Owners of private pools want the floor cleaned without a cable trailing in the water or a pump to connect. The product is a cordless robotic cleaner for flat pool floors. One adult puts it in, leaves it to work, lifts it out, tips out the dirt and rinses it without tools. The owner must see from the pool's edge that it is running.

The buyer is a brand that sells online. Each unit travels by parcel, so transit damage, leaks and "it stopped after a week" returns eat the margin. It is priced in the lower middle of the market, and cost matters at every step. The brand already stocks one charger, which the cleaner must accept.

The maker is a consumer-goods firm. It has plastics, rubber, sheet-metal, casting, machining, textile, painting and electronics suppliers, and its own assembly lines.

| Need | Target or limit |
|---|---|
| Volume | 50,000 a year |
| Floor cleaned per charge | 75 m² |
| Running time per charge | 1.8 h |
| Rated power, supply | 30 W, 11.1 V nominal |
| Charger (existing) | 12.6 V, 1.8 A, barrel plug 5.5 x 2.5 mm |
| Working depth, sealing | 2.5 m, IP68 |
| Water | chlorinated, up to 30 °C |
| Size | at most 410 x 345 x 185 mm |
| Dry mass | at most 4 kg |
| Dirt held | at least 1.5 litres |
| Finest grit caught | 0.25 mm |
| Lifting out | by one hand, still full of water, without damage |
| Parcel drop, in carton | 800 mm, without damage |

---

**What the brief loads**

Three cases set the structure. At 2.5 m the water presses with 0.0245 MPa on anything sealed. When the robot is lifted out quickly, some 6 litres are still inside, so one hand carries (3.5 + 6) x 9.81 = 93 N; I use 100 N. A carton that stops an 800 mm drop over 27 mm gives about 30 g.

Energy is the other limit. 30 W for 1.8 h is 54 Wh, and everything that moves must share it.

**Moving without driven wheels**

Driven wheels need grip. A robot light enough to carry weighs only about 0.32 kg under water (an estimate), or 3.1 N. With friction of 0.5 that gives 1.6 N of pull, and the gearboxes add more wet shafts to seal. The suction pump already throws water out, so I use its jet. At an estimated 90 l/min through a nozzle 32.6 x 22.5 mm, the water leaves at 2.0 m/s and pushes with 1.5 kg/s x 2.0 = 3 N.

To reverse, one pump could feed a diverter, but that needs another sealed actuator. Two pumps with opposed nozzles need a second motor and shaft seal, but no diverter, and one runs at a time. A passive flap closes the idle nozzle.

The jet sits high and tries to lift the tail. Even with all resistance at floor level, that is 3 N x 0.142 m = 0.43 N m. The sunk weight sets 3.1 N x 0.152 m = 0.47 N m about the leading wheel against it. This is a thin margin on estimates, and the reason not to make the robot lighter. Until thrust and sunk weight are measured, it isn't shown that the tail stays down.

**A small dry pod in a flooded body**

Sealing the whole body would displace about 9 litres and need about 9 kg to sink. So battery, board and motors go into a dry pod of roughly 97 x 128 mm, and the body round it floods. Four zinc-plated steel bars, 66 x 20 x 16 mm and 0.166 kg each, sink it. They lie low in the tray's corners under welded ABS covers, which keep them dry and hold each against 49 N in a 30 g drop, only 0.3 MPa on the weld. The end covers are vented so that they flood.

The ABS tub has 3 mm walls. Its floor, taken as a simply supported plate, sees about 0.43 x 0.0245 x 91² / 3² = 10 MPa. Depth presses the lid on with about 350 N, so the ten screws need only squeeze the seal and carry the tub. The silicone cord is 3 mm in a groove 2.3 mm deep, a squeeze of 23%.

**Pumps and their heat**

Each 550-size motor carries its impeller on its own shaft and bearings, with no gearing. The estimated load is 0.045 N m at 3,200 rpm, which is 15 W at the shaft; the other 15 W is heat. Through a 4 mm ABS lid of 4,800 mm² that heat would cost at least 62 K. The motors therefore bolt to a die-cast A380 plate, coated on its wet side and swept by the pumped water. I estimate 1.6 K/W, so the cans reach about 54 °C in 30 °C water.

Motor pilot and shaft seal share one reamed, stepped bore, so the lip runs true. The shaft narrows from 3.175 to 2.8 mm beyond the lip, and a 15° cone leads it in.

The impeller is glass-filled PP, which stands chlorine, with a 42 mm disc and three swept-back vanes. A flat drives it and an M2 lock nut holds it. Above it the smoked PC dome forms both spirals and the roof and cheeks of each nozzle, and shows the impellers turning.

**Battery**

Three cells in series suit the charger. One string of 3 Ah lasts 11.1 x 3 / 30 = 1.1 h. Two strings give 6 Ah and 2.2 h, which leaves 18% for ageing. Two strings of 2.5 Ah would give 1.85 h, with nothing in hand. A third would add weight and length, which the cells of higher capacity avoid, at a higher price and a longer charge.

**Picking up dirt and keeping it**

Two inlets lie 10 mm above the floor, staggered so that together they sweep 129 mm. Their 3,070 mm² takes the flow at 0.49 m/s. TPE scrapers loosen the dirt, and flaps on the ducts shut when suction stops.

A bag would hold more, but must be turned out by hand. A flat 200 micron mesh in a PP frame lies across the tray, with some 40,000 mm² open, so the water passes at under 40 mm/s. It lifts out for rinsing. At its stops the frame can rise by only 0.1 mm, half the mesh's opening.

On lifting, water leaves through two silicone valves under mesh screens. Four slots in the deck, 5 x 2.2 mm each, let air out as the robot sinks; they are 1.4% of the inlet area.

**A new line after each wall**

An accelerometer feels the wall, and the controller changes pumps; its firmware is no part of this design. Returning on the same line would clean nothing, so the wheels can be set askew by hand: 30° each way at the ends, 10° at the sides. A rubber ring holds the setting and a lug in a slot limits it. At full steering an end wheel stays about 1 mm behind the nose, so the body meets the wall first.

Forks and axles are acetal and wheels ABS, running in water without other lubricant.

**Shell, handles and latches**

Tray, shell, covers and handles are injection-moulded ABS; the volume pays for the moulds, including side cores. Shell and covers are painted. Two hollow handles, each two welded shells, leave a little over 20 mm for the fingers.

Four latches join tray and shell. Full of water, about 74 N hangs on them. If two carry it, each sees 37 N. The shell's bead lies about 6 mm inside the latch's strip, so the strip bends: 37 x 6 = 220 N mm on some 11 mm³, or 20 MPa. The hook catches only 0.8 mm behind the bead, too little to trust. If it slips, a full tray falls on someone's feet, so hook and bead must grip deeper, on faces that the load pulls together. The depth has to be worked out with the strip's bending, and the latch will open more stiffly.

**Bought parts and wiring**

Pack, seals, screws, switch, socket and lamps are bought as they come. The motors are a standard size, ordered with a long stainless shaft that has the stepped end, flat and thread. The 30 W draws 2.7 A behind a slow 4 A fuse. The tub's signal leads are some 200 mm long, so the lid can lie beside it for plugging; they fold beside the motors. The battery plug has three poles and fits no motor header. The deck lamps connect through a sealed M8 socket. Two screws under the pod sense water and stop the motors in air.

**Assembly and service**

Seals go into the motor plate first, then the shafts from the dry side. Plate and board go on the lid, battery and panel parts in the tub. The pod is closed and leak-tested on the bench before it is screwed under the shell. Pump plate, impellers and dome follow from above. The owner opens four latches. Service reaches the impellers through four dome screws.

**Check against the brief**

- Floor of 75 m²: missed on paper, and to be tested. At 10 m/min it sweeps 170 m² per charge with new cells, but paths overlap at random. Over 75 m² that leaves e^(-170/75) = 10% unswept, so some 67 m² is cleaned. Once the cells have aged to 1.8 h it sweeps 139 m², which leaves 16% unswept and some 63 m² cleaned.
- Running time 1.8 h: to be tested. Nominal capacity gives 11.1 x 6 / 30 = 2.2 h, with 18% in hand for ageing.
- 30 W at 11.1 V: to be tested, as the pump load is an estimate.
- Charger: met, with a 5.5 x 2.5 mm socket and a three-cell pack, full at 3 x 4.2 = 12.6 V.
- 2.5 m, IP68: to be tested. The two running shaft seals are the likeliest leaks.
- Chlorinated water at 30 °C: to be tested. A scratch in the motor plate's coating would expose aluminium beside stainless screws, so the coating's kind and thickness must be settled first.
- Size: met, 367 x 310 x 166 mm against 410 x 345 x 185 mm.
- Mass: met, 3.5 kg of 4 kg.
- Dirt: met, about 1.8 litres below the filter after ducts and ballast, against 1.5.
- Grit of 0.25 mm: to be tested. The mesh stops it at 0.2 mm, but a frame that warps between its stops could let some past its edge; it would then need more stops.
- One-handed lift: missed, as the latches can't be trusted with a full tray. The depth and faces of hook and bead have to be worked out, then tested full of water. The grip is only about 8 mm thick; its bending and its screws must be worked out at 100 N.
- Emptying without tools: not shown until the opening force of the deeper latches is known.
- Seen running from the edge: to be tested in sunlight. The three lamps get 6 mA each, and can take 10 mA if too faint.
- Parcel drop: to be tested with the final carton.
- 50,000 a year: not shown. The processes suit it, but mould cycles, assembly time and cost have to be worked out before release.

Two more points stay open. The tail-down margin is small, and the ballast must grow if measurement shows it lacking. A very soft touch on a wall may go unfelt, so the firmware must also change pumps after a set time.

The model that follows doesn't yet have the deeper latches, and they hold up its release. Even with new cells, a tenth of a 75 m² floor stays unswept. Will you accept that, or pay for steering that plans its path?

design.py (build123d, millimetres) builds the pieces and their assembly, and ends with product, the parts list, where each made piece names the folder of its shop programs. Its other words: bodies: what moves as one, the first standing still; joins: how the copies of a body hold; joints: a tree, each at 0 in the pose drawn; after: joints that move first; holds_by: the pair that keeps a setting, or hand, or load; stops: copies that meet at the end of a range; rolls: how it runs on the floor; cables: drawn only; order: each copy with the way it comes from, and how far; show: about six seconds of the product at work; comes_out: pulls right out; along: threaded on before the wire is fixed; limbs: a latch, tab or flap that bends as part of its piece; yearly: how many are made in a year; spec: the ratings, loads, sizes and flows of such a product; drives: what moves each axis. Part 1 of 3:

FILE: design.py
"""Cordless jet-driven pool floor cleaner: two pumps under a smoked dome, a sealed pod, a flat filter and a debris tray on four wheels."""

import functools
import math

from build123d import *


def polar(radius, angle, centre=(0, 0)):
    return centre[0] + radius * math.cos(math.radians(angle)), centre[1] + radius * math.sin(math.radians(angle))


# Outlines are one quarter (or half) of a belt that runs counter-clockwise round circles (x, y, radius); a negative radius is a hollow.
LENGTH, WIDTH, HEIGHT = 367, 310, 166
WALL = 2.5
DRAFT = 1.0
RIB_DRAFT = 0.6
GAP = 0.3
CORNERS = (45, 135, 225, 315)
QUARTERS = ((1, 1), (-1, 1), (-1, -1), (1, -1))

# Screws for plastics: diameter, length, pilot, clearance hole, boss
SMALL_D, SMALL_L, SMALL_PILOT, SMALL_HOLE, SMALL_BOSS = 2.9, 9.5, 2.3, 3.4, 6.2
LARGE_D, LARGE_L, LARGE_PILOT, LARGE_HOLE, LARGE_BOSS = 3.5, 13, 2.8, 4.0, 7.2
WASHER_D, WASHER_T = 9, 0.8  # ISO 7093 M3
NUT_T = 3  # the panel nuts of the switch and the charging socket
# Hinge pins, grooved over their leading half, ISO 8741: diameter, length, diameter over the ridges, the seat that grips one, the hole that it turns in
PIN_D, PIN_L, PIN_RIDGES, PIN_SEAT, PIN_BORE = 2.0, 10, 2.15, 1.98, 2.2

# Top shell
SEAM_Z = 61
RIM_R, LOBE_R, WAIST_Y, WAIST_R = 182.5, 20, 138.5, 35
SKIRT_DRAFT = 2.0
LOBE = (*polar(RIM_R - LOBE_R, 55.9), LOBE_R)
WAIST = (50.5, WAIST_Y + WAIST_R, -WAIST_R)
RIM = [(0, 0, RIM_R), LOBE, WAIST]
DECK_Z, DECK_FLAT, DECK_R = 124.7, 80, 137
STEP, STEP_W = 1.3, 1.0
PLATEAU = [(113, 41, -10), (*polar(164, 35.5), 8), (0, 0, 172), (*polar(162, 56), 10), (36, 122, -15)]
POCKET_DEPTH = 6.5
POCKET_TOP = [(91.5, 55.5, 7), (*polar(162, 36), 6), (0, 0, 168), (*polar(162, 56.3), 6), (53.5, 95, 6.5)]
POCKET_FLOOR = [(89.5, 59.5, 4), (*polar(155, 39), 4), (0, 0, 159), (*polar(155, 53.5), 4), (57.5, 92.5, 4)]
CHAMFER_Z, CHAMFER_ANGLE = 98, 45
BOWL_Z = 117
BOWL_TOP, BOWL_FLOOR = [(81.5, 41, 22), (42.5, 80, 22)], [(72.5, 37, 45), (37.5, 72, 45)]
THROAT_X, THROAT_Y, THROAT_R = 38, 62, 32
VENT_AT, VENT_L, VENT_W, VENT_DEPTH = 91.4, 34, 2.2, 1.3
BLEED_L = 5  # only the middle of a slot goes through the deck: it lets the air out as the robot sinks
STRIP_Y, STRIP_L, STRIP_W, STRIP_Z = -91.5, 56, 14, 122.3
LAMP_PITCH, BEZEL_D, BEZEL_T = 15, 7, 2
LAMP_D, LAMP_HOLE, LAMP_L, LAMP_COLLAR = 5, 5.2, 10, 8  # M5 x 0.5 barrels, put in from below
NOTCH_W = 31.6
CHANNEL = ((150, 99), (171.5, 80.8))  # the slope that leads down to a latch: outward, and up
BEAD = [(174.4, 79.6), (177, 81.15), (177.3, 81.15), (179.7, 80.05), (180.6, 50)]  # the hook catches 0.8 behind it
NOTCH_BACK = [(170.7, 78), (177.2, 77.2), (178.1, 50)]
CHEVRONS, CHEVRON_W, CHEVRON_H = ((171, 7.5), (166.5, 4.8)), 1.8, 0.6  # tip and half width
SEAT_Z, PLINTH_R, PEDESTAL_WALL = 88, 228, 2.25
PEG_AT, PEG_D, PEG_ROOT, PEG_CORNERS = 170.5, 3.6, 80, CORNERS[::2]  # a peg's root lies within the sloping wall all round
HOLD_AT, HOLD_D, HOLD_T = 160, 7, 1.1  # crosses and ribs that hold the filter down
LOBE_HOLD, END_HOLD_X, SIDE_HOLD = (149.5, 35), 121, (48, 123.5)

# End covers
NOSE_R = 232
NOSE_X = LENGTH / 2 - NOSE_R
NOSE = (NOSE_X, 0, NOSE_R)
NOSE_CORNER = (*polar(NOSE_R - 5, 21.4, (NOSE_X, 0)), 5)
COVER = [NOSE, NOSE_CORNER, (157.5, 84.5, 4.6), (123, 38, 8)]
FRAME = [(200, 107, 8), (183.2, 109.2, 8), (123.6, 38, 8)]
COVER_WALL = 2.2
WINDOW_DRAFT = 3.2  # where a cover steps over the shell's skirt, the mould's halves shut on each other
FRAME_ARC = ((155, 123.6), (182.5, 116.4), (227.5, 86.5))  # out from the nose's centre, and up
FIELD_ARC = ((176, 106.6), (205, 98.6), (226.5, 85.8))
BEVEL = ((231.4, 78), (226.5, 87))
FIELD_TOP = [(129.5, 36, 2.5), (175, 95, 3), (205, 95, 3)]
FIELD_FLOOR = [(135.5, 37, 2), (175, 93.5, 3), (204, 93.5, 3)]
FRAME_EDGE = 2.5
COVER_SCREWS = ((125, 24, 100), (150, 46, SEAT_Z))  # x, y, height of the joint
COVER_VENT_W, COVER_VENT_TOP = 4, 115  # a slot in the back wall, under the deck's edge: it lets the air out as the robot sinks

# Control rows from the bar down to a foot: inner edge, outer edge, ridge; the belly's depth as a share of the ridge's height; how full the section is
HANDLE = [((30, 110, 153), (30, 127, 142), (30, 118.5, 152), 1.0, 2.4),
          ((50, 110, 153), (50, 127, 142), (50, 118.5, 152), 1.0, 2.4),
          ((63, 110.5, 152.5), (65, 127, 142), (68, 117, 151), 1.0, 2.2),
          ((75, 84, 134), (78, 121.5, 132), (78, 97, 142), 0.6, 2.1),
          ((77.5, 79.5, 120), (89, 117.5, 126), (95, 93, 134), 0.55, 1.6),
          ((81, 77, 110), (94, 115, 106), (106, 88, 110), 0.5, 1.55),
          ((83.5, 75.5, 100), (98.5, 112.5, 93), (111, 84, 94), 0.45, 1.55)]
HANDLE_WALL, HANDLE_LEAN, BELLY_FULL = 2.4, {1: 0.15, -1: 0.24}, 2.6
LAND_W, LAND_H = 4.6, 1.1  # a flat for the mould's gate on each shell
FOOT_X, FOOT_Y, FOOT_Z, FOOT_GAP = 92.5, 94.5, 112, 0.15
DOWEL_X, DOWEL_Y, DOWEL_Z, DOWEL_D = 75, 106, 131, 2.6

# Dome and pumps
RING_HALF, RING_SIDE_R, RING_CORNER_R = 67.2, 122, 43
RING_TOP, RING_WALL = 153, 2.3
PUMP_Z = 131
DOME_INSET, DOME_WALL, DOME_CROWN, DOME_SHOULDER = 3.0, 2.2, 700, 11
CREASE_L, CREASE_W, CREASE_DEPTH, CREASE_END = 104, 12, 2.4, 6
SPRUE_PAD_D = 8
WELL_AT, WELL_D = 44.5, 7.4
PUMP_Y = 30
EYE_D = 29
DIVIDER = [(65, 17.6), (57, 15.8), (46, 10.5), (33, 4.5), (16, 0.8)]
SPIRAL = [(-19, -1.2), (-28.5, -13), (-34, -30), (-31.5, -47), (-24, -62.5)]
DIFFUSER = [(20, -63.5), (33, -47.5), (44, -31.5), (54, -21.5), (65, -17.6)]
GUIDE_T = 1.4
NOZZLE_HALF, NOZZLE_TOP, NOZZLE_WALL = 18.3, 155.5, 2
FLAP_X, FLAP_Z, FLAP_LEAN, FLAP_L, FLAP_T, KNUCKLE_D = 76.4, 153.3, 12, 25.5, 1.9, 4.4
FLAP_HALF = NOZZLE_HALF - NOZZLE_WALL - GAP
FINGER_Y, FINGER_TOP, FINGER_L, FLAP_SWING = 9, 2, 5.2, 90  # wide open, the fingers meet the nozzle's roof
IMPELLER_D, IMPELLER_TOP, IMPELLER_DISH, DISC_T = 42, 155.4, 6.5, 1.8
VANES, VANE_T, VANE_ANGLE = 3, 1.2, 13.5  # swept far back for a clockwise run, so that the pump takes no more than its motor gives
VANE_IN, VANE_OUT = 10, 17.5
HUB_D, HUB_Z, HUB_TOP, HUB_GRIP, HUB_PLAY, NUT_WELL = 6.8, 132, 145.5, 8, 0.1, 7

# Sealed pod with the motors, the board and the battery
POD_X, POD_Y, POD_R, POD_WALL, POD_DRAFT = 48.5, 64, 12, 3, 0.8
POD_Z, POD_TOP = 10, 92
POD_STEP = 2  # a shoulder all round the tub, which closes on the filter's inner band
FLANGE_W, FLANGE_Z = 14.5, 86.7
GASKET_D, GASKET_OUT, GROOVE_W, GROOVE_DEPTH = 3, 4.1, 3.9, 2.3
POD_SCREWS = [(x * 58.8, y) for x in (1, -1) for y in (-44, 0, 44)] + [(x, y * 74.3) for x in (-22, 22) for y in (1, -1)]
LID_BOSS_TOP = 103
HANGER_X, HANGER_Y = 52, 21
HUMP_R, HUMP_ROOF, MOTOR_WAY = 24.5, 3.5, 19
MOTOR_Z, MOTOR_D, MOTOR_L = 114.5, 35.8, 57  # 550 frame: pilot 13, two M3 at 25, shaft 3.175
MOTOR_PILOT, MOTOR_PILOT_H, MOTOR_SCREW_X, PILOT_PLAY = 13, 4.5, 12.5, 0.03
MOTOR_SHAFT, MOTOR_SHAFT_L = 3.175, 34.5
SHAFT_END, SHAFT_LEAD, MOTOR_FLAT, SHAFT_THREAD = 2.8, 15, 0.9, 2  # flat and M2 thread lie within the seal's lip, and a cone of 15 degrees leads it onto its track
MOTOR_TAB = (9, 6)  # the plus tab: fed there, the shaft turns clockwise as seen from its end
PLATE_T, PLATE_DRAFT, PLATE_EAR, PLATE_SCREW_AT, PLATE_BOSS = 4, 4, 4.4, 27.6, (8.2, 7.2, 11.6)  # the boss: radius at its root and at its top, and height
PLATE_CORD, PLATE_GROOVE_AT, PLATE_GROOVE = 2, 21.7, (2.6, 1.5)
PLATE_LAND = (6, 1.8)  # a flat for the die's gate: width and height
SEAL_D, SEAL_T, SEAL_Z, SEAL_STOP = 10, 4, 5.6, 6.5  # lip seal 3.175 x 10 x 4, so far above the motor's face, under a shoulder of that bore
PLATE_BORES, DRILL_POINT = ((MOTOR_PILOT, MOTOR_PILOT_H + 0.5), (SEAL_D, SEAL_Z + SEAL_T)), 118  # diameter and depth of each step
MOTOR_SCREW_D, MOTOR_SCREW_L, SCREW_CORD, SCREW_GLAND = 3, 8, 1, (5.4, 0.78)
BOARD_X, BOARD_Y, BOARD_R, BOARD_T, BOARD_Z = 44, 59.5, 10, 1.6, 80
BOARD_SCREW, BOARD_HOLE, LEAD_WAY_D = (37, 51), 3.2, 8
LEAD_AT, LEAD_D = (35, -27), 1.2
M8_BARREL, M8_HOLE, M8_FACE, M8_TAIL, M8_CUP, M8_CORD, M8_GLAND = 10, 10.2, 8, 7, 3, 1, (12.5, 0.78)  # the lamps' socket, M8 A (IEC 61076-2-104), in an M10 x 0.75 barrel
M8_D, M8_REACH, M8_ELBOW, M8_ARM = 8, 6.5, 9, 20  # its angled plug
PACK_X, PACK_Y, PACK_H = 34, 28, 37  # six 18650 cells, three in series and two in parallel
CRADLE_GAP, CRADLE_H, CRADLE_T = 0.5, 18, 1.5
STRAP_W, STRAP_T, STRAP_RIB, STRAP_SCREW_X, STRAP_Z, PAD_T, PAD_SQUEEZE = 18, 2, 5, 41.3, 24, 6, 2.2
PANEL_Y, PANEL_DEPTH, BUTTON_X, PORT_X = 45, 5, 22, -22
PANEL_D, PANEL_HOLE, PANEL_HEAD = 12, 12.2, 18  # M12 x 0.75 barrels
PROBE_X, PROBE_D, PROBE_L, PROBE_HOLE = 22, 4, 12, 4.3  # M4 screws, whose heads stand proud of the flat floor, where no air stays
PANEL_CORD, PANEL_GLAND, PROBE_CORD, PROBE_GLAND = 1.5, (15.8, 1.15), 1, (6.6, 0.78)  # the O-ring under each head: its cord, and the diameter and depth of its seat
TAG_T, TAG_BEND, TAG_TAIL = 0.3, 5.5, 8.5  # solder tag M4
TETHER_D, TETHER_H = 4.8, 1.5
# Plugs on the board: x, y, poles; JST VH for power, JST XH for signals
POWER_PLUGS = {"battery": (-38.5, 17, 3), "motor A": (-38.5, -35, 2), "motor B": (-38.5, 35, 2)}
SIGNAL_PLUGS = {"charge": (-26, 46, 2), "button": (39, 38, 2), "water": (26, -46, 2), "lamps": (39, -5, 4)}
VH_PITCH, VH_H, VH_HOLE, XH_PITCH, XH_H = 3.96, 16.5, 1.7, 2.5, 9.8

# Tray and latches
TRAY_Z, BAND_Z, BASIN_Z = 10, 55, 59
TRAY_RIM = [NOSE, NOSE_CORNER, (160.6, 92.2, -3), (0, 0, RIM_R), LOBE, WAIST]
BASIN_TOP = [(152, 0, -27.5), (143, 42, 13), (120, 95, 14), (88, 120, 18), (58, 169, -39), (48, 114, 15), (11, 113, -19)]
BASIN_FOOT = [(152, 0, -30), (140, 44, 12), (117, 93.5, 14), (87, 116, 18), (60, 167, -39), (49, 112, 15), (11, 113, -21.5)]
BASIN_EDGE = 6
BILGE = (134, 35)  # the floor curves up from this radius, with that radius
LATCH_AT, LATCH_Z, LATCH_W, LATCH_T, LATCH_TILT = 181.5, 46.5, 30.6, 1.6, 33
LATCH_FACE, LATCH_LEDGE, HOOK_TOP, LIP_TOP, LIP_R = 185.2, 76.5, 83, 88, 3
LATCH_SWING = 200
EAR_T, EAR_Z = 2.2, 39
# Inside the tray: the pod's shaft, inlets, scrapers, ballast and filter
SHAFT_OUT, SHAFT_WALL = 5.5, 2
LAND_INSET, TONGUE_T, TONGUE_H = 1, 1.3, 3
INLET_X, INLET_Y, INLET_W, INLET_L, INLET_TOP, CURB_Z = 80, 18, 24, 100, 37, 16
INLET_SCREW_X, INLET_SCREW_Z = 61, 19.5
INLET_HINGE, INLET_SWING, HEEL_L, HEEL_UNDER = (69, 39.5), 50, 7, 0.9
DRAIN_AT, DRAIN_D, DRAIN_T = (76, -54), 36, 0.8
DRAIN_BORE, DRAIN_HUB, DRAIN_SPOKES, SPOKE_W = 32, 9, 8, 1.8
SCREEN_D, SCREEN_STEP, SCREEN_BORE, SCREEN_T = 38.2, 35.2, 31, 2
SCRAPER_X, SCRAPER_STUDS, STUD_D = 60.5, (-42, -18, 18, 42), 3
BLADE_T, BLADE_Z, BLADE_FINGERS, BLADE_SLIT = 0.8, 1, 5, 1.2
BALLAST_AT, BALLAST_L, BALLAST_W, BALLAST_T, BALLAST_Z = 126, 66, 20, 16, 14.5
WELD_STEP = 1.2
FILTER_T, FILTER_BAND, FILTER_RIB, MESH_T = 3, 7, 3.5, 0.5
FILTER_SKIRT, SKIRT_INSET, SKIRT_T = 5.5, 3, 1.3
HOLD_Z = BASIN_Z + FILTER_T + 0.1  # the filter can lift by half a mesh's opening

# Wheels
WHEEL_D, WHEEL_W, WHEEL_WALL, TREAD_R = 48, 14, 2, 6.5
AXLE_D, AXLE_HEAD = 9.2, 14
AXLE_TIP, AXLE_BORE, AXLE_SLIT, AXLE_BARB = 8, 4.5, 14, 0.5
SIDE_WHEEL_Y, END_WHEEL_X = 120, 156  # at any steering, the nose meets a wall before the tread
END_OFFSET, SPACER_D = 9, 15  # an end wheel runs beside its stem, in a wide fork, against a spacer
END_SWING, SIDE_SWING = 30, 10  # steering each way
WHEEL_PLACES = ((END_WHEEL_X, 0, 0, END_SWING), (-END_WHEEL_X, 0, 0, END_SWING), (0, SIDE_WHEEL_Y, 0, SIDE_SWING), (0, -SIDE_WHEEL_Y, 180, SIDE_SWING))  # x, y, turn, steering
FORK_W, FORK_GAP, FORK_T, FORK_TIP, FORK_EDGE, CROWN_Z, CROWN_T = 24, 15.4, 3, 11.5, 2, 54, 3.5
END_FORK_GAP = FORK_GAP + 2 * END_OFFSET
STEM_D, STEM_NECK, STEM_Z, POST_D, POST_COLLAR, POST_TOP = 12, 7.4, 66, 17, 21, 75
RING_D, RING_CORD, RING_GAP = 7, 2.5, 1.9  # friction ring, O-ring 7 x 2.5
CAP_T, KEY_W, KEY_H = 3.2, 5.6, 1.2  # two flats turn the cap with the stem
LUG_AT, LUG_D, LUG_PLAY, PAD_Z, PAD_WALL, HOOD_T = 14, 5, 0.25, 60, 3.3, 1.8


def lean(height, angle=DRAFT):
    """How far a drafted face moves sideways over that height."""
    return height * math.tan(math.radians(angle))


def both_sides(half):
    """Mirrors half an outline about the X axis."""
    whole = half + [(x, -y, r) for x, y, r in half[::-1]]
    return [c for c, before in zip(whole, whole[-1:] + whole) if c != before]


def all_round(quarter):
    """Mirrors a quarter of an outline about both axes."""
    return both_sides(quarter + [(-x, y, r) for x, y, r in quarter[::-1]])


def belt(circles, inset=0.0, z=0.0):
    """The closed outline of lines and arcs that runs round the circles, moved in by inset."""
    circles = [(x, y, r - inset) for x, y, r in circles]
    normals = []
    for (x0, y0, r0), (x1, y1, r1) in zip(circles, circles[1:] + circles[:1]):
        ratio = (r0 - r1) / math.hypot(x1 - x0, y1 - y0)
        normals.append(math.degrees(math.atan2(y1 - y0, x1 - x0) - math.acos(ratio if abs(ratio) < 1 - 1e-9 else math.copysign(1, ratio))))
    edges = []
    for k, (x, y, r) in enumerate(circles):
        start, way = normals[k - 1], math.copysign(1, r)
        sweep = way * (way * (normals[k] - start) % 360)
        arc = [Vector(*polar(r, start + sweep * f, (x, y)), z) for f in (0, 0.5, 1)]
        edges.append(Edge.make_three_point_arc(*arc))
        x1, y1, r1 = circles[(k + 1) % len(circles)]
        landing = Vector(*polar(r1, normals[k], (x1, y1)), z)
        if (landing - arc[2]).length > 1e-3:
            edges.append(Edge.make_line(arc[2], landing))
    return Wire(edges)


def rounded(corners, inset=0.0):
    """The circles of a convex polygon with rounded corners (x, y, radius), moved in by inset."""
    circles = []
    for a, b, c in zip(corners[-1:] + corners, corners, corners[1:] + corners[:1]):
        back, on = (Vector(*a[:2]) - Vector(*b[:2])).normalized(), (Vector(*c[:2]) - Vector(*b[:2])).normalized()
        radius = max(b[2] - inset, 0.4)
        centre = Vector(*b[:2]) + (back + on) * ((radius + inset) / abs(back.cross(on).Z))
        circles.append((centre.X, centre.Y, radius))
    return circles


def oblong(half_x, half_y, radius):
    return all_round([(half_x - radius, half_y - radius, radius)])


def drafted(circles, *levels):
    """A solid on that outline through levels (z, inset)."""
    return Solid.make_loft([belt(circles, inset, z) for z, inset in levels], ruled=True)


def draped(low, high, low_z, high_z, over=0.15):
    """A solid whose slope runs from the outline low, laid on the surface low_z(x, y), to high on high_z, a little past both, and from there straight down and up."""
    rows = [[], [], [], []]
    for a, b in zip(low.edges(), high.edges()):
        spots = [[Vector(p.X, p.Y, height(p.X, p.Y)) for p, height in ((a @ (k / 6), low_z), (b @ (k / 6), high_z))] for k in range(7)]
        under, above = [p + (p - q) * over for p, q in spots], [q + (q - p) * over for p, q in spots]
        for row, points in zip(rows, ([Vector(p.X, p.Y, 40) for p in under], under, above, [Vector(p.X, p.Y, 140) for p in above])):
            row.append(Edge.make_spline(points, parameters=list(range(7))))
    return Solid.make_loft([Wire(row) for row in rows], ruled=True)


def post(d, root, tip, angle=RIB_DRAFT):
    """A round boss or core pin from z = root to z = tip, where it is d across."""
    return Solid.make_cone(d / 2 + lean(abs(tip - root), angle), d / 2, abs(tip - root), Plane((0, 0, root), x_dir=(1, 0, 0), z_dir=(0, 0, tip - root)))


def bore(d, z0, z1):
    return Solid.make_cylinder(d / 2, abs(z1 - z0), Plane.XY.offset(min(z0, z1)))


def cross_bore(d, y0, y1, x=0.0, z=0.0):
    return Solid.make_cylinder(d / 2, abs(y1 - y0), Plane((x, min(y0, y1), z), x_dir=(0, 0, 1), z_dir=(0, 1, 0)))


def block(x0, x1, y0, y1, root, tip, angle=RIB_DRAFT):
    """A rib or pad from z = root to z = tip, where it has the sizes given."""
    ends = ((root, lean(abs(tip - root), angle)), (tip, 0))
    return Solid.make_loft([Wire.make_polygon([(x0 - g, y0 - g, z), (x1 + g, y0 - g, z), (x1 + g, y1 + g, z), (x0 - g, y1 + g, z)]) for z, g in ends], ruled=True)


def slab(profile, y0, y1):
    """A profile (x, z) drawn out along Y."""
    return Solid.extrude(Face(Wire.make_polygon([(x, y0, z) for x, z in profile])), (0, y1 - y0, 0))


def turned(*runs, x=0.0):
    """A solid of revolution about the upright at x. A run is a point (r, z), or the three points of an arc."""
    points, edges = [[Vector(x - r, 0, z) for r, z in (run if isinstance(run[0], tuple) else [run])] for run in runs], []
    for run, following in zip(points, points[1:] + points[:1]):
        if len(run) == 3:
            edges.append(Edge.make_three_point_arc(*run))
        if (run[-1] - following[0]).length > 1e-6:
            edges.append(Edge.make_line(run[-1], following[0]))
    return Solid.revolve(Face(Wire(edges)), 360, Axis((x, 0, 0), (0, 0, 1)))


def guide(points, thickness, root, tip):
    """A curved wall along a spline, from z = root to z = tip, where it has that thickness."""
    path, wires = Edge.make_spline([Vector(*p) for p in points]), []
    for z, grown in ((root, lean(abs(tip - root), RIB_DRAFT)), (tip, 0)):
        spots = [(path @ (k / 16) + (path % (k / 16)) * (grown * (k / 8 - 1)) + Vector(0, 0, z), path % (k / 16)) for k in range(17)]
        left, right = ([at + heading.cross(Vector(0, 0, side * (thickness / 2 + grown))) for at, heading in spots] for side in (1, -1))
        wires.append(Wire([Edge.make_spline(left, parameters=list(range(17))), Edge.make_line(left[-1], right[-1]), Edge.make_spline(right[::-1], parameters=list(range(17))), Edge.make_line(right[0], left[0])]))
    return Solid.make_loft(wires, ruled=True)


def four(x, y):
    return [(a * x, b * y) for a, b in QUARTERS]


def spun(*angles):
    return Locations(*[Rot(0, 0, a) for a in angles])


# ---- Top shell, end covers and handles


def deck_z(r, depth=0.0):
    return DECK_Z - DECK_R + math.sqrt((DECK_R - depth) ** 2 - max(r - DECK_FLAT, 0) ** 2)


def on_deck(depth):
    return lambda x, y: deck_z(math.hypot(x, y), depth)


def deck(depth):
    """All that lies more than depth under the crowned deck."""
    arc = tuple(polar(DECK_R - depth, a, (DECK_FLAT, DECK_Z - DECK_R)) for a in (90, 55, 18))
    return turned((0, DECK_Z - depth), arc, (0, arc[2][1]))


def plinth(inset):
    """What is left of the shell under an end cover."""
    return turned((0, SEAT_Z - inset), (212 - inset / 2, SEAT_Z - inset), (PLINTH_R - inset, 74 - inset / 2), (PLINTH_R + 1 - inset, 30), (0, 30), x=NOSE_X)


def skirt(inset, angle=SKIRT_DRAFT):
    return drafted(all_round(RIM), (SEAM_Z - 10, inset - lean(10, angle)), (SEAM_Z + 70, inset + lean(70, angle)))


def pedestal(d, root, top, t=0.0):
    """A hollow pad that carries a screw's head inside, t under its outer skin."""
    return post(d - 2 * t, root, top - t, DRAFT)


@functools.cache
def shell_quarter(t):
    """A quarter of the top shell as a solid, t under its outer skin."""
    share = t / WALL
    plateau = draped(belt(all_round(PLATEAU), t * 0.8), belt(all_round(PLATEAU), t * 0.8 + STEP_W), on_deck(STEP + t), on_deck(t), over=0.5)
    pocket = draped(belt(POCKET_FLOOR, -t * 0.6), belt(POCKET_TOP, -t * 0.6), on_deck(POCKET_DEPTH + t), on_deck(t)) - deck(POCKET_DEPTH + t)
    seat = drafted(both_sides(COVER), (40, -t - GAP), (135, -t - GAP - lean(95, RIB_DRAFT))) - plinth(t)
    grown = lean(CHAMFER_Z - SEAM_Z, SKIRT_DRAFT) + t / math.cos(math.radians(CHAMFER_ANGLE))
    waist = both_sides([(WAIST[1] + 62, 140, WAIST_R), (WAIST[1], WAIST[0] - 0.5, WAIST_R)])
    bevel = Rot(0, 0, 90) * drafted(waist, (CHAMFER_Z - 9, lean(9, CHAMFER_ANGLE) - grown), (CHAMFER_Z + 30, -lean(30, CHAMFER_ANGLE) - grown))
    floor, top = (rounded(all_round(corners), -t / 3) for corners in (BOWL_FLOOR, BOWL_TOP))
    bowl = draped(belt(floor), belt(top), lambda x, y: BOWL_Z - t, lambda x, y: DECK_Z - t) - bore(300, 30, BOWL_Z - t)
    back = [(CHANNEL[0][0] - 1.7, CHANNEL[0][1] - 1.8), *NOTCH_BACK]
    notch = [*CHANNEL, *BEAD] if t == 0 else [(x + (1 - share) * 1.6, z + (1 - share) * 1.6) for x, z in back]
    half = NOTCH_W / 2 + t
    with BuildPart() as body:
        add(skirt(t) & Solid.make_box(200, 200, 140))
        add(deck(t), mode=Mode.INTERSECT)
        add(Solid.make_box(220, 220, 90, Plane((-10, -10, 45))) - plateau - deck(STEP + t), mode=Mode.SUBTRACT)
        for cutter in (pocket, bowl, bevel, seat):
            add(cutter, mode=Mode.SUBTRACT)
        add(Rot(0, 0, 45) * (slab(notch + [(195, 50), (195, 110), (notch[0][0], 110)], -25, 25) & block(140, 200, -half, half, 112, 48)), mode=Mode.SUBTRACT)
        add(Pos(FOOT_X, FOOT_Y) * pedestal(13, 96, FOOT_Z, share * PEDESTAL_WALL))
        x, y, z = COVER_SCREWS[0]
        add(Pos(x, y) * pedestal(11.6, 80, z, share * PEDESTAL_WALL))
    return body.part


def mirrored(quarter):
    half = quarter + quarter.mirror(Plane.YZ)
    return half + half.mirror(Plane.XZ)


def lamp_strip(t):
    """The sunk strip for the three lamps, t under the outer skin."""
    return Pos(0, STRIP_Y) * drafted(oblong(STRIP_L / 2, STRIP_W / 2, 5), (STRIP_Z - t, 1.4 - t * 0.6), (STRIP_Z + 3 - t * 1.2, -0.7 - t * 0.6))


LAMPS = [(k * LAMP_PITCH, STRIP_Y) for k in (-1, 0, 1)]


def hold_down(root):
    """A cross that holds the filter down."""
    return block(-HOLD_D / 2, HOLD_D / 2, -HOLD_T / 2, HOLD_T / 2, root, HOLD_Z) + block(-HOLD_T / 2, HOLD_T / 2, -HOLD_D / 2, HOLD_D / 2, root, HOLD_Z)


def vent_slot(length):
    return Pos(VENT_AT) * drafted(oblong(VENT_W / 2, length / 2, 1), (118, 0.05), (126, -0.05))


def make_top_shell():
    under = BOWL_Z - WALL
    (x0, z0), (x1, z1) = CHANNEL
    with BuildPart() as quarter:
        add(shell_quarter(0))
        add(shell_quarter(WALL), mode=Mode.SUBTRACT)
        split(bisect_by=Plane.XY.offset(SEAM_Z))
        # collar round the dome, and the throat that the pumps draw through
        add((drafted(squircle(), (BOWL_Z - 1, -2.7), (BOWL_Z + 1.8, -2.3)) - drafted(squircle(), (BOWL_Z - 2, -0.4), (BOWL_Z + 2, -0.6))) & Solid.make_box(90, 90, 140))
        add(drafted(oblong(THROAT_X, THROAT_Y, THROAT_R), (under - 1, -0.1), (BOWL_Z + 1, 0)), mode=Mode.SUBTRACT)
        with Locations((WELL_AT, WELL_AT)):
            add(post(LARGE_BOSS - 0.6, BOWL_Z - 1, PUMP_Z - WALL))
            add(post(LARGE_PILOT, PUMP_Z, BOWL_Z - 0.5, 0.5), mode=Mode.SUBTRACT)
        with Locations((HANGER_X, HANGER_Y)):
            add(post(LARGE_BOSS + 3.2, under + 1, under - 2))
            add([post(LARGE_BOSS + 0.4, under - 3, under, 3), bore(LARGE_HOLE, under - 1, BOWL_Z + 1)], mode=Mode.SUBTRACT)
        add([Pos(x, y) * bore(SMALL_HOLE, z - 4, z + 1) for x, y, z in COVER_SCREWS] + [Pos(FOOT_X, FOOT_Y) * bore(LARGE_HOLE, FOOT_Z - 4, FOOT_Z + 1)], mode=Mode.SUBTRACT)
        with spun(45):
            add([vent_slot(VENT_L) - deck(VENT_DEPTH), vent_slot(BLEED_L)], mode=Mode.SUBTRACT)
            skin = slab([(x0, z0 - 0.8), (x1, z1 - 0.8), (x1, z1 + CHEVRON_H), (x0, z0 + CHEVRON_H)], -12, 12)
            for tip, half in CHEVRONS:
                vee = [(tip, 0), (tip - half, half), (tip - half - CHEVRON_W, half), (tip - CHEVRON_W, 0), (tip - half - CHEVRON_W, -half), (tip - half, -half)]
                add(Solid.extrude(Face(Wire.make_polygon([(x, y, 70) for x, y in vee])), (0, 0, 30)) & skin)
            add(Pos(HOLD_AT) * hold_down(96) & slab([(x0, 55), (x1, 55), (x1, z1 - 1.5), (x0, z0 - 1.5)], -12, 12))
        add(Pos(*LOBE_HOLD) * hold_down(SEAT_Z - 1))
        x, y = SIDE_HOLD
        wall = WAIST_Y - WALL / 2
        over = SEAM_Z + TONGUE_H + 1
        rib = Rot(0, 0, 90) * slab([(y, HOLD_Z), (wall - 6, HOLD_Z), (wall - 4, over), (wall, over), (wall - 1.3, CHAMFER_Z - 0.5), (y - 1, CHAMFER_Z - 0.8 + wall - y)], -60, 0)
        add(rib & block(x - HOLD_T / 2, x + HOLD_T / 2, 110, 145, 115, HOLD_Z, 0.5))
    with BuildPart() as shell:
        add(mirrored(quarter.part))
        add(lamp_strip(WALL))
        add(lamp_strip(0), mode=Mode.SUBTRACT)
        add([Pos(x, y) * bore(LAMP_HOLE, STRIP_Z - 4, STRIP_Z + 1) for x, y in LAMPS], mode=Mode.SUBTRACT)
        with Locations((END_HOLD_X, 0), (-END_HOLD_X, 0)):
            add(hold_down(SEAT_Z - 1))
        with spun(*PEG_CORNERS):
            add(Pos(PEG_AT) * (post(PEG_D, PEG_ROOT, SEAM_Z - 1) + post(PEG_D - 1.4, SEAM_Z - 1, SEAM_Z - 2, 35)))
    return shell.part


def arc_z(arc, drop=0.0):
    """The height of a surface that is turned about the nose's centre."""
    edge = Edge.make_three_point_arc(*(Vector(*p) for p in arc))
    centre, radius = edge.arc_center, edge.radius - drop
    return lambda x, y: centre.Y + math.sqrt(max(radius ** 2 - (math.hypot(x - NOSE_X, y) - centre.X) ** 2, 0))


def nose_turned(arc, drop):
    height = arc_z(arc, drop)
    curve = tuple((r, height(NOSE_X + r, 0)) for r in (arc[0][0] - 5, arc[1][0], NOSE_R + 3))
    return turned((0, curve[0][1]), curve, (NOSE_R + 3, 35), (0, 35), x=NOSE_X)


@functools.cache
def cover_body(t):
    """An end cover as a solid, t under its outer skin."""
    (r0, z0), (r1, z1) = BEVEL
    slope, side = (r0 - r1) / (z1 - z0), t * math.hypot(r0 - r1, z1 - z0) / (z1 - z0)
    outline = both_sides(COVER)
    floor, top = (rounded(both_sides(corners)[::-1], -t * 0.6) for corners in (FIELD_FLOOR, FIELD_TOP))
    edge_z = lambda drop: lambda x, y: arc_z(FRAME_ARC, drop)(min(x, 172), max(min(y, 100), -100))
    with BuildPart() as body:
        add(drafted(outline, (SEAM_Z - 10, t - lean(10, RIB_DRAFT)), (130, t + lean(130 - SEAM_Z, RIB_DRAFT))))
        add(nose_turned(FRAME_ARC, t), mode=Mode.INTERSECT)
        add(draped(belt(both_sides(FRAME), t * 0.6), belt(both_sides(FRAME), t * 0.6 + FRAME_EDGE), edge_z(t + FRAME_EDGE), edge_z(t), over=0.6), mode=Mode.INTERSECT)
        add(turned((0, 45), (r0 - side + slope * (z0 - 45), 45), (r0 - side + slope * (z0 - 135), 135), (0, 135), x=NOSE_X), mode=Mode.INTERSECT)
        add(draped(belt(floor), belt(top), lambda x, y: arc_z(FIELD_ARC, t)(min(x, 176), y * 0.8) - 1, lambda x, y: arc_z(FRAME_ARC, t)(min(x, 176), y * 0.8) + 1) - nose_turned(FIELD_ARC, t), mode=Mode.SUBTRACT)
    return body.part


def cover_window(gap):
    """What a cover leaves free for the shell under it."""
    return plinth(-gap) & skirt(-gap - GAP, WINDOW_DRAFT)


def cover_vent(grown):
    """The slot in a cover's back wall. It is open at the foot, so that the mould's core forms it."""
    x, _, radius = COVER[-1]
    half = COVER_VENT_W / 2 + grown
    return block(x - radius - grown, x - radius + COVER_WALL + 1 + grown, -half, half, SEAT_Z - 1, COVER_VENT_TOP + grown, WINDOW_DRAFT)


def make_end_cover():
    with BuildPart() as cover:
        add(cover_body(0))
        add(cover_body(COVER_WALL), mode=Mode.SUBTRACT)
        split(bisect_by=Plane.XY.offset(SEAM_Z))
        add(cover_window(GAP), mode=Mode.SUBTRACT)
        add(cover_vent(0), mode=Mode.SUBTRACT)
        for x, y, z in COVER_SCREWS:
            for side in (1, -1):
                add(Pos(x, side * y) * post(SMALL_BOSS - 0.4, 125, z) & cover_body(COVER_WALL / 2))
                add(Pos(x, side * y) * post(SMALL_PILOT, z - 1, min(z + 13, arc_z(FIELD_ARC if z == SEAT_Z else FRAME_ARC, COVER_WALL)(x + 1, y)), 0.5), mode=Mode.SUBTRACT)
    return cover.part


def handle_rows(steps=3):
    """Sections from foot to foot, on the smooth curve (a cubic B-spline) that the control rows set."""
    half = [(*map(Vector, row[:3]), *row[3:]) for row in HANDLE]
    half.append(tuple(b * 2 - a for a, b in zip(*half[-2:])))
    across = lambda row, factor: (*(Vector(p.X * factor, p.Y, p.Z) for p in row[:3]), *row[3:])
    rows = [across(row, -1) for row in half[::-1]] + [across(half[0], 0)] + half
    out = []
    for i in range((len(rows) - 3) * steps + 1):
        k = min(i // steps, len(rows) - 4)
        t = i / steps - k
        a, b, c, d = (1 - t) ** 3, 3 * t ** 3 - 6 * t * t + 4, 3 * (t + t * t - t ** 3) + 1, t ** 3
        out.append([(p * a + q * b + r * c + s * d) / 6 for p, q, r, s in zip(*rows[k:k + 4])])
    return out


@functools.cache
def handle_half(side, t):
    """The upper (1) or lower (-1) half of a handle as a solid, t under its skin; a room reaches a little past the seam."""
    sections = []
    for inner, outer, ridge, belly, full in handle_rows():
        along, rise = (outer - inner).normalized(), ridge - (inner + outer) / 2
        if side < 0:
            rise, full = Vector(rise.X, rise.Y * 0.75, rise.Z) * -belly, BELLY_FULL
        per_mm = rise / rise.cross(along).length
        past = per_mm * (t / 4)
        start, end, rise = inner + along * (t * 1.3) - past, outer - along * (t * 1.3) - past, rise - per_mm * t + past
        points = []
        for k in range(13):
            across, up = -math.cos(k * math.pi / 12), math.sin(k * math.pi / 12)
            size = (abs(across) ** full + abs(up) ** full) ** (1 / full)
            points.append(start + (end - start) * (0.5 + 0.5 * across / size * (1 - HANDLE_LEAN[side] * up / size)) + rise * (up / size))
        sections.append(Wire([Edge.make_spline(points, parameters=list(range(13))), Edge.make_line(points[-1], points[0])]))
    return Solid.make_loft(sections)


def gate_land(side):
    _, y, z = HANDLE[0][1]
    corners = [(y - 0.03, z + side * 0.03), (y - 0.05, z + side * LAND_H), (y - 1.3, z + side * LAND_H)]
    return Solid.extrude(Face(Wire.make_polygon([(-LAND_W / 2, *corner) for corner in corners])), (LAND_W, 0, 0))


def make_handle():
    with BuildPart() as handle:
        add([handle_half(1, 0) - deck(POCKET_DEPTH - FOOT_GAP), gate_land(1)])
        posts = [Pos(side * x, y) * post(d, 150, z) for side in (1, -1) for x, y, z, d in ((FOOT_X, FOOT_Y, FOOT_Z, LARGE_BOSS - 0.4), (DOWEL_X, DOWEL_Y, DOWEL_Z, DOWEL_D))]
        add(handle_half(1, HANDLE_WALL) - posts, mode=Mode.SUBTRACT)
        for side in (1, -1):
            add(Pos(side * FOOT_X, FOOT_Y) * post(LARGE_PILOT, FOOT_Z - 1, FOOT_Z + 15, 0.5), mode=Mode.SUBTRACT)
            add(Pos(side * DOWEL_X, DOWEL_Y) * post(DOWEL_D, DOWEL_Z + 8, DOWEL_Z))
    return handle.part


def make_handle_liner():
    with BuildPart() as liner:
        add([handle_half(-1, 0) - deck(POCKET_DEPTH - FOOT_GAP), gate_land(-1)])
        posts = [Pos(side * DOWEL_X, DOWEL_Y) * post(DOWEL_D + 2.8, 115, 145) for side in (1, -1)]
        add(handle_half(-1, HANDLE_WALL) - posts, mode=Mode.SUBTRACT)
        with Locations((DOWEL_X, DOWEL_Y), (-DOWEL_X, DOWEL_Y)):
            add(post(DOWEL_D + 0.2, 145, DOWEL_Z - 0.4), mode=Mode.SUBTRACT)
    return liner.part

# ---- Dome and pumps


def squircle():
    """The dome's outline: four long arcs and four corner arcs that touch."""
    back, reach = RING_SIDE_R - RING_HALF, RING_SIDE_R - RING_CORNER_R
    c = (math.sqrt(2 * reach ** 2 - back ** 2) - back) / 2
    return all_round([(-back, 0, RING_SIDE_R), (c, c, RING_CORNER_R), (0, -back, RING_SIDE_R)])


def crease():
    """The V groove over the divider: it follows the crown at one depth, and runs out in two bevels."""
    axis, half, end = Axis((0, 0, HEIGHT - DOME_CROWN), (0, 1, 0)), CREASE_W / 2, CREASE_L / 2
    vee = [(-half - 1, HEIGHT + 0.4), (-0.5, HEIGHT - CREASE_DEPTH), (0.5, HEIGHT - CREASE_DEPTH), (half + 1, HEIGHT + 0.4)]
    groove = Solid.revolve(Face(Wire.make_polygon([(0, y, z) for y, z in vee])).rotate(axis, -5), 10, axis)
    top = HEIGHT - end ** 2 / (2 * DOME_CROWN)
    bevel = [(end - CREASE_END, top - CREASE_DEPTH), (end + CREASE_END, top + CREASE_DEPTH), (end + CREASE_END, HEIGHT + 2)]
    return groove & slab(bevel + [(-x, z) for x, z in bevel[::-1]], -CREASE_W, CREASE_W)


@functools.cache
def dome_body(t):
    """The dome as a solid, t under its outer skin."""
    centre = (0, HEIGHT - DOME_CROWN)
    with BuildPart() as body:
        add(drafted(squircle(), (PUMP_Z - 5, DOME_INSET + t - lean(5)), (HEIGHT + 1, DOME_INSET + t + lean(HEIGHT + 1 - PUMP_Z))))
        add(turned(tuple(polar(DOME_CROWN - t, a, centre) for a in (90, 86, 82)), (90, 120), (0, 120)), mode=Mode.INTERSECT)
        fillet([e for e in body.edges() if e.bounding_box().min.Z > RING_TOP], DOME_SHOULDER - t)
        add(Pos(0, 0, -t) * crease(), mode=Mode.SUBTRACT)
    return body.part


FLAP_PLACE = Pos(FLAP_X, 0, FLAP_Z) * Rot(0, -FLAP_LEAN, 0)
PLATE_Z = PUMP_Z - WALL


def cheek_profile(back=0.0):
    """The side of a nozzle, with the ear that carries the flap."""
    front = FLAP_X + 3 - back
    return [(56, PUMP_Z), (RING_HALF + 0.5, PUMP_Z), (RING_HALF + 0.7, PLATE_Z), (front + lean(FLAP_Z - PLATE_Z, FLAP_LEAN), PLATE_Z), (front - 0.2, FLAP_Z + 1.4), (FLAP_X + 1.2, FLAP_Z + 3.1 - back),
            (FLAP_X - 1.4, FLAP_Z + 3.1 - back), (FLAP_X - 2.8, NOZZLE_TOP - back), (56, NOZZLE_TOP - back)]


def nozzle_way(half, top, start=50):
    """A block along the nozzle, with the draft of its cheeks."""
    return block(start, 95, -half, half, PUMP_Z - 8, top)


def make_dome():
    inside = NOZZLE_HALF - NOZZLE_WALL
    divider = DIVIDER + [(0, 0)] + [(-x, -y) for x, y in DIVIDER[::-1]]
    with BuildPart() as dome:
        add(dome_body(0))
        split(bisect_by=Plane.XY.offset(PUMP_Z))
        add(post(SPRUE_PAD_D - 2, HEIGHT - CREASE_DEPTH - 0.5, HEIGHT, 25))
        with spun(0, 180):
            add(slab(cheek_profile(), -25, 25) & nozzle_way(NOZZLE_HALF, 158))
        add(dome_body(DOME_WALL), mode=Mode.SUBTRACT)
        # the divider, and round each impeller a spiral and a diffuser that lead to its nozzle
        walls = [guide(divider, GUIDE_T, HEIGHT, PUMP_Z)] + [Rot(0, 0, a) * guide(points, GUIDE_T, HEIGHT, PUMP_Z) for points in (SPIRAL, DIFFUSER) for a in (0, 180)]
        add([wall & dome_body(DOME_WALL / 2) for wall in walls])
        add([Pos(x, y) * post(WELL_D + 3.4, HEIGHT, PUMP_Z) & dome_body(DOME_WALL / 2) for x, y in four(WELL_AT, WELL_AT)])
        with Locations(*four(WELL_AT, WELL_AT)):
            add([post(WELL_D, HEIGHT, PUMP_Z + DOME_WALL), bore(LARGE_HOLE, PUMP_Z - 1, PUMP_Z + 3)], mode=Mode.SUBTRACT)
        with spun(0, 180):
            add(nozzle_way(inside, NOZZLE_TOP - NOZZLE_WALL, start=58), mode=Mode.SUBTRACT)
            add(block(FLAP_X - KNUCKLE_D / 2 - 0.4, 95, -inside, inside, 160, NOZZLE_TOP - NOZZLE_WALL, 0), mode=Mode.SUBTRACT)
            add(cross_bore(PIN_BORE, -25, 25, FLAP_X, FLAP_Z), mode=Mode.SUBTRACT)
    return dome.part


def make_pump_plate():
    with BuildPart() as plate:
        add(drafted(squircle(), (BOWL_Z, lean(PLATE_Z - BOWL_Z, RIB_DRAFT)), (PLATE_Z, 0), (RING_TOP, lean(RING_TOP - PLATE_Z, RIB_DRAFT))))
        add(drafted(squircle(), (PUMP_Z, RING_WALL + 0.2), (RING_TOP, RING_WALL + 0.2 - lean(RING_TOP - PUMP_Z, RIB_DRAFT))), mode=Mode.SUBTRACT)
        add(drafted(squircle(), (BOWL_Z, RING_WALL - lean(PLATE_Z - BOWL_Z, RIB_DRAFT)), (PLATE_Z, RING_WALL)), mode=Mode.SUBTRACT)
        with spun(0, 180):
            add(block(58, 75, -NOZZLE_HALF - 0.5, NOZZLE_HALF + 0.5, RING_TOP + 1, PUMP_Z), mode=Mode.SUBTRACT)
            # the nozzle's floor; the flap shuts on its end
            add(block(64, 90, -FLAP_HALF - 0.3, FLAP_HALF + 0.3, PLATE_Z, PUMP_Z, 0) - FLAP_PLACE * block(0.2, 20, -20, 20, 0, -40, 0))
        with Locations((0, PUMP_Y), (0, -PUMP_Y)):
            add(turned((0, PLATE_Z), (EYE_D / 2 + 1.4, PLATE_Z), (EYE_D / 2, PLATE_Z + 1.4), (EYE_D / 2 - 0.05, PUMP_Z), (0, PUMP_Z)), mode=Mode.SUBTRACT)
        with Locations(*four(WELL_AT, WELL_AT)):
            add(post(LARGE_BOSS + 2.4, PLATE_Z + 1, PLATE_Z - 2))
            add([post(LARGE_BOSS - 0.2, PLATE_Z - 3, PLATE_Z, 3), bore(LARGE_HOLE, PLATE_Z - 1, PUMP_Z + 1)], mode=Mode.SUBTRACT)
    return plate.part


def make_outlet_flap():
    """Its origin lies on the hinge; it hangs along -Z."""
    with BuildPart() as flap:
        add(cross_bore(KNUCKLE_D, -FLAP_HALF, FLAP_HALF))
        add(block(0.2, 0.2 + FLAP_T, -FLAP_HALF, FLAP_HALF, 0, -FLAP_L, 0))
        for y in (FINGER_Y, -FINGER_Y):
            add(Rot(0, 90, 0) * block(-FINGER_TOP, -0.2, y - 1.8, y + 1.8, 0.4, FINGER_L, 1.5))
        for side in (1, -1):
            add(cross_bore(PIN_SEAT, side * FLAP_HALF, side * (NOZZLE_HALF - PIN_L - 0.4)), mode=Mode.SUBTRACT)
    return flap.part

def dish(t):
    """All that lies more than t under the impeller's top, a funnel that ends in the well for its nut."""
    top, well = IMPELLER_TOP - t, NUT_WELL / 2 + t
    funnel = ((well + 0.1, top - IMPELLER_DISH + t * 0.6), (9 + t * 0.4, top - 1.9), (17, top))
    return turned((0, HUB_TOP - t), (well, HUB_TOP - t), funnel, (IMPELLER_D / 2 + t, top), (IMPELLER_D / 2 + t, PLATE_Z - t), (0, PLATE_Z - t))


def make_impeller():
    """It slides onto the shaft's end, whose flat drives it, down to the flat's step; a lock nut keeps it there."""
    within = dish(DISC_T / 2)
    with BuildPart() as impeller:
        add(dish(0))
        add(dish(DISC_T), mode=Mode.SUBTRACT)
        add(post(HUB_D, HUB_TOP - 1, HUB_Z))
        radii = [VANE_IN * (VANE_OUT / VANE_IN) ** (k / 6) for k in range(7)]
        spiral = [polar(r, math.degrees(math.log(r / VANE_IN) / lean(1, VANE_ANGLE))) for r in radii]
        with PolarLocations(0, VANES):
            add(guide(spiral, VANE_T, IMPELLER_TOP, PUMP_Z + 1) & within)
        step, mouth = HUB_TOP - HUB_GRIP, MOTOR_SHAFT + HUB_PLAY
        seat = bore(SHAFT_END + HUB_PLAY, step, HUB_TOP) - block(MOTOR_FLAT + HUB_PLAY / 2, 3, -3, 3, step, IMPELLER_TOP, 0)
        add([seat, post(mouth, HUB_Z, step), post(mouth, HUB_Z, HUB_Z + 0.5, 35)], mode=Mode.SUBTRACT)
    return impeller.part


# ---- Sealed pod

POD = oblong(POD_X, POD_Y, POD_R)
POD_FLARE = lean(POD_TOP - POD_Z, POD_DRAFT)
MOTORS = (Pos(0, -PUMP_Y) * Rot(0, 0, 180), Pos(0, PUMP_Y))
PANEL_Z = POD_Z + PANEL_DEPTH
PANEL_BACK, TETHER_Z = PANEL_Z + POD_WALL, PANEL_Z - TETHER_H
PANELS, PROBES = ((BUTTON_X, PANEL_Y), (PORT_X, PANEL_Y)), ((PROBE_X, -PANEL_Y), (-PROBE_X, -PANEL_Y))
PACK_Z = POD_Z + POD_WALL
LID_Z = POD_TOP + POD_WALL
PUMPS = ((0, -PUMP_Y), (0, PUMP_Y))
PLATE_EARS = [Rot(0, 0, a) for a in (0, 180)] + [Pos(0, b * PUMP_Y) * Rot(0, 0, turn) for (_, b), turn in zip(QUARTERS, CORNERS)]
PLATE_SCREWS = [tuple((ear * Pos(PLATE_SCREW_AT)).position)[:2] for ear in PLATE_EARS]


@functools.cache
def tub_body(t):
    """The pod's tub as a solid, t inside its outer skin."""
    with BuildPart() as body:
        add(drafted(POD, (POD_Z + t, t - lean(t, POD_DRAFT)), (POD_TOP, t - POD_FLARE)))
        fillet(body.edges().group_by(Axis.Z)[0], 4.5 - t)
        add(drafted(POD, (HOLD_Z + t, t - POD_STEP - lean(HOLD_Z + t - POD_Z, POD_DRAFT)), (POD_TOP, t - POD_STEP - POD_FLARE)))
        with Locations((0, PANEL_Y)):
            add(drafted(oblong(BUTTON_X + 13, 10, 9), (POD_Z - 1, -t * 0.85 - 0.5), (PANEL_Z + t, -t * 0.85)), mode=Mode.SUBTRACT)
    return body.part


def make_pod_tub():
    groove_z = POD_TOP - GROOVE_DEPTH
    with BuildPart() as tub:
        add(tub_body(0))
        add(drafted(POD, (FLANGE_Z, -FLANGE_W + 0.1), (groove_z, -FLANGE_W)))
        add(drafted(POD, (groove_z, -GASKET_OUT - GROOVE_W / 2 - 1.8), (POD_TOP, -GASKET_OUT - GROOVE_W / 2 - 1.7)))
        with Locations(*POD_SCREWS):
            add(post(LARGE_BOSS, groove_z, POD_TOP, 2))
            add(bore(LARGE_HOLE, FLANGE_Z - 1, POD_TOP + 1), mode=Mode.SUBTRACT)
        add(drafted(POD, (groove_z, -GASKET_OUT - GROOVE_W / 2 + 0.05), (POD_TOP, -GASKET_OUT - GROOVE_W / 2)) - drafted(POD, (groove_z, -GASKET_OUT + GROOVE_W / 2 - 0.05), (POD_TOP, -GASKET_OUT + GROOVE_W / 2)), mode=Mode.SUBTRACT)
        # gussets under the flange, whose ends hold the filter down
        for turn, wall, across in ((0, POD_X, (-22, 22)), (90, POD_Y, (0,))):
            gusset = slab([(wall - 1, HOLD_Z), (wall + 7, HOLD_Z), (wall + 12, FLANGE_Z + 1), (wall - 1, FLANGE_Z + 1)], -40, 40)
            add([Rot(0, 0, turn + a) * (gusset & block(40, 90, y - 0.7, y + 0.7, FLANGE_Z + 1, HOLD_Z)) for y in across for a in (0, 180)])
        add(tub_body(POD_WALL), mode=Mode.SUBTRACT)
        # cradle and strap bosses for the battery
        for a, b in QUARTERS:
            add(Pos(a * (PACK_X + CRADLE_GAP + 6.2), b * 21) * block(-6.2, 6.2, -CRADLE_T / 2, CRADLE_T / 2, PACK_Z - 1, PACK_Z + CRADLE_H))
            add(Pos(a * 9, b * (PACK_Y + CRADLE_GAP + 6)) * block(-CRADLE_T / 2, CRADLE_T / 2, -6, 6, PACK_Z - 1, PACK_Z + CRADLE_H) & tub_body(POD_WALL / 2))
        with Locations((STRAP_SCREW_X, 0), (-STRAP_SCREW_X, 0)):
            add(post(SMALL_BOSS - 0.4, PACK_Z - 1, STRAP_Z))
            add(post(SMALL_PILOT, STRAP_Z + 1, PACK_Z, 0.5), mode=Mode.SUBTRACT)
        # holes with seats for O-rings, and a blind boss for the port cap's tether
        for places, z, hole, (gland, depth) in ((PANELS, PANEL_Z, PANEL_HOLE, PANEL_GLAND), (PROBES, POD_Z, PROBE_HOLE, PROBE_GLAND)):
            with Locations(*places):
                add([bore(hole, z, z + POD_WALL + 1), bore(gland, z - 1, z + depth)], mode=Mode.SUBTRACT)
        with Locations((0, PANEL_Y)):
            add([post(TETHER_D, PANEL_Z + 1, TETHER_Z), post(SMALL_BOSS, PANEL_BACK - 1, TETHER_Z + SMALL_L + 2)])
            add(post(SMALL_PILOT, TETHER_Z - 1, TETHER_Z + SMALL_L, 0.5), mode=Mode.SUBTRACT)
    return tub.part


def cord_ring(path, d):
    with BuildPart() as ring:
        with BuildSketch(Plane(path @ 0, z_dir=path % 0)):
            Circle(d / 2)
        sweep(path=path)
    return ring.part


def make_pod_gasket():
    """It hugs the inner wall of its groove, and so stays in it."""
    return cord_ring(belt(POD, (GROOVE_W - GASKET_D) / 2 - GASKET_OUT - 0.02), GASKET_D)


def round_motors(radius):
    return [(x, y, radius) for x, y in PUMPS]


def make_plate_gasket():
    return cord_ring(belt(round_motors(PLATE_GROOVE_AT - (PLATE_GROOVE[0] - PLATE_CORD) / 2 + 0.02)), PLATE_CORD)


def make_pod_lid():
    """The motors hang in its open hump, which their plate closes."""
    flare, roof = lean(MOTOR_Z - POD_TOP), MOTOR_Z - HUMP_ROOF
    (width, depth), groove = PLATE_GROOVE, round_motors(PLATE_GROOVE_AT)
    with BuildPart() as lid:
        add(drafted(POD, (POD_TOP, -FLANGE_W), (LID_Z, -FLANGE_W + 0.1)))
        add(drafted(POD, (POD_TOP - 3, 2.6 - POD_STEP), (POD_TOP, POD_WALL - POD_FLARE + 0.25 - POD_STEP)) - drafted(POD, (POD_TOP - 3, 3.8 - POD_STEP), (POD_TOP, 4 - POD_STEP)))
        add(drafted(round_motors(HUMP_R), (POD_TOP, -flare), (MOTOR_Z, 0)))
        with Locations(*PLATE_EARS):
            add(drafted([(HUMP_R, 0, 2), (PLATE_SCREW_AT, 0, LARGE_BOSS / 2)], (LID_Z - 1, -lean(MOTOR_Z - LID_Z, RIB_DRAFT)), (MOTOR_Z, 0)))
            add(Pos(PLATE_SCREW_AT) * post(LARGE_PILOT, MOTOR_Z + 1, LID_Z, 0.5), mode=Mode.SUBTRACT)
        add([drafted(round_motors(HUMP_R), (POD_TOP, WALL - flare), (roof, WALL)), drafted(round_motors(MOTOR_WAY), (roof, 0), (MOTOR_Z, -0.1))], mode=Mode.SUBTRACT)
        add(drafted(groove, (MOTOR_Z - depth, 0.03 - width / 2), (MOTOR_Z, -width / 2)) - drafted(groove, (MOTOR_Z - depth, width / 2 - 0.03), (MOTOR_Z, width / 2)), mode=Mode.SUBTRACT)
        with Locations(*POD_SCREWS):
            add(post(LARGE_BOSS - 0.2, LID_Z - 1, LID_BOSS_TOP))
            add(post(LARGE_PILOT, POD_TOP - 1, LID_BOSS_TOP - 1.7, 0.5), mode=Mode.SUBTRACT)
        with Locations(*four(HANGER_X, HANGER_Y)):
            add(post(LARGE_BOSS, LID_Z - 1, BOWL_Z - WALL))
            add(post(LARGE_PILOT, BOWL_Z, LID_Z, 0.5), mode=Mode.SUBTRACT)
        with Locations(*four(*BOARD_SCREW)):
            add(post(SMALL_BOSS - 0.4, POD_TOP + 1, BOARD_Z))
            add(post(SMALL_PILOT, BOARD_Z - 1, POD_TOP, 0.5), mode=Mode.SUBTRACT)
        with Locations(LEAD_AT):
            add([bore(M8_HOLE, POD_TOP, LID_Z + 1), bore(M8_GLAND[0], POD_TOP - 1, POD_TOP + M8_GLAND[1])], mode=Mode.SUBTRACT)
    return lid.part


def make_motor_plate():
    """The motors' faces lie on its bare underside, z = 0, and the pumped water that sweeps its top takes their heat.
    Each motor's pilot and its seal share one reamed, stepped bore."""
    root, top, height = PLATE_BOSS
    with BuildPart() as plate:
        with BuildSketch():
            SlotCenterToCenter(2 * PUMP_Y, 2 * HUMP_R, rotation=90)
            with Locations(*[ear * Pos(PLATE_SCREW_AT - PLATE_EAR) for ear in PLATE_EARS]):
                SlotCenterToCenter(2 * PLATE_EAR, 2 * PLATE_EAR)
            fillet([v for v in vertices() if min(math.dist(tuple(v)[:2], spot) for spot in PLATE_SCREWS) < 1.6 * PLATE_EAR and math.hypot(v.X, max(abs(v.Y) - PUMP_Y, 0)) < HUMP_R + 0.1], 2)
        extrude(amount=PLATE_T, taper=PLATE_DRAFT)
        add(block(-PLATE_LAND[0] / 2, PLATE_LAND[0] / 2, PUMP_Y + HUMP_R - 2, PUMP_Y + HUMP_R + 0.2, 0, PLATE_LAND[1], 1))
        with Locations(*PUMPS):
            add(turned((0, PLATE_T), (root, PLATE_T), (top, height), (0, height)))
        fillet([e for e in plate.edges().filter_by(GeomType.CIRCLE) if any(abs(e.radius - r) < 0.01 for r in (root, top))], 0.8)
        with Locations(*PUMPS):
            for d, depth in PLATE_BORES:
                add(turned((0, 0), (d / 2, 0), (d / 2, depth), (SEAL_STOP / 2, depth + lean(d - SEAL_STOP, 90 - DRILL_POINT / 2) / 2), (0, depth)), mode=Mode.SUBTRACT)
            add([post(MOTOR_PILOT, 0, 0.5, 45), post(SEAL_STOP, SEAL_Z, height, PLATE_DRAFT)], mode=Mode.SUBTRACT)
        with Locations(*four(MOTOR_SCREW_X, PUMP_Y)):
            add([post(SMALL_HOLE - 0.1, 0, PLATE_T, PLATE_DRAFT), post(SCREW_GLAND[0] - 0.1, PLATE_T, PLATE_T - SCREW_GLAND[1], 2 * PLATE_DRAFT)], mode=Mode.SUBTRACT)
        with Locations(*PLATE_SCREWS):
            add(post(LARGE_HOLE - 0.1, 0, PLATE_T, PLATE_DRAFT), mode=Mode.SUBTRACT)
    return plate.part


def make_board():
    """The parts' side is +Z; in the pod it faces down, so that its X runs the other way."""
    with BuildPart() as board:
        with BuildSketch():
            RectangleRounded(2 * BOARD_X, 2 * BOARD_Y, BOARD_R)
            with Locations(*PUMPS):
                Circle(MOTOR_WAY, mode=Mode.SUBTRACT)
            with Locations(*four(*BOARD_SCREW)):
                Circle(BOARD_HOLE / 2, mode=Mode.SUBTRACT)
            # the lamp leads lie in an open slot, so that the board comes off with their plug on them
            with Locations((-BOARD_X, LEAD_AT[1])):
                SlotCenterToCenter(2 * (BOARD_X - LEAD_AT[0]), LEAD_WAY_D, mode=Mode.SUBTRACT)
            with Locations(*[(-x, y + (k - (count - 1) / 2) * VH_PITCH) for x, y, count in POWER_PLUGS.values() for k in range(count)]):
                Circle(VH_HOLE / 2, mode=Mode.SUBTRACT)
        extrude(amount=BOARD_T)
    return board.part


STRAP_UNDER = PACK_Z + PACK_H + PAD_T - PAD_SQUEEZE


def strap_profile(t):
    """Half the hat of the battery strap, t out from its underside."""
    return [(PACK_X + 0.4 + t, STRAP_UNDER + t), (PACK_X + 2.1 + t, STRAP_Z + t), (STRAP_SCREW_X + 3.4, STRAP_Z + t)]
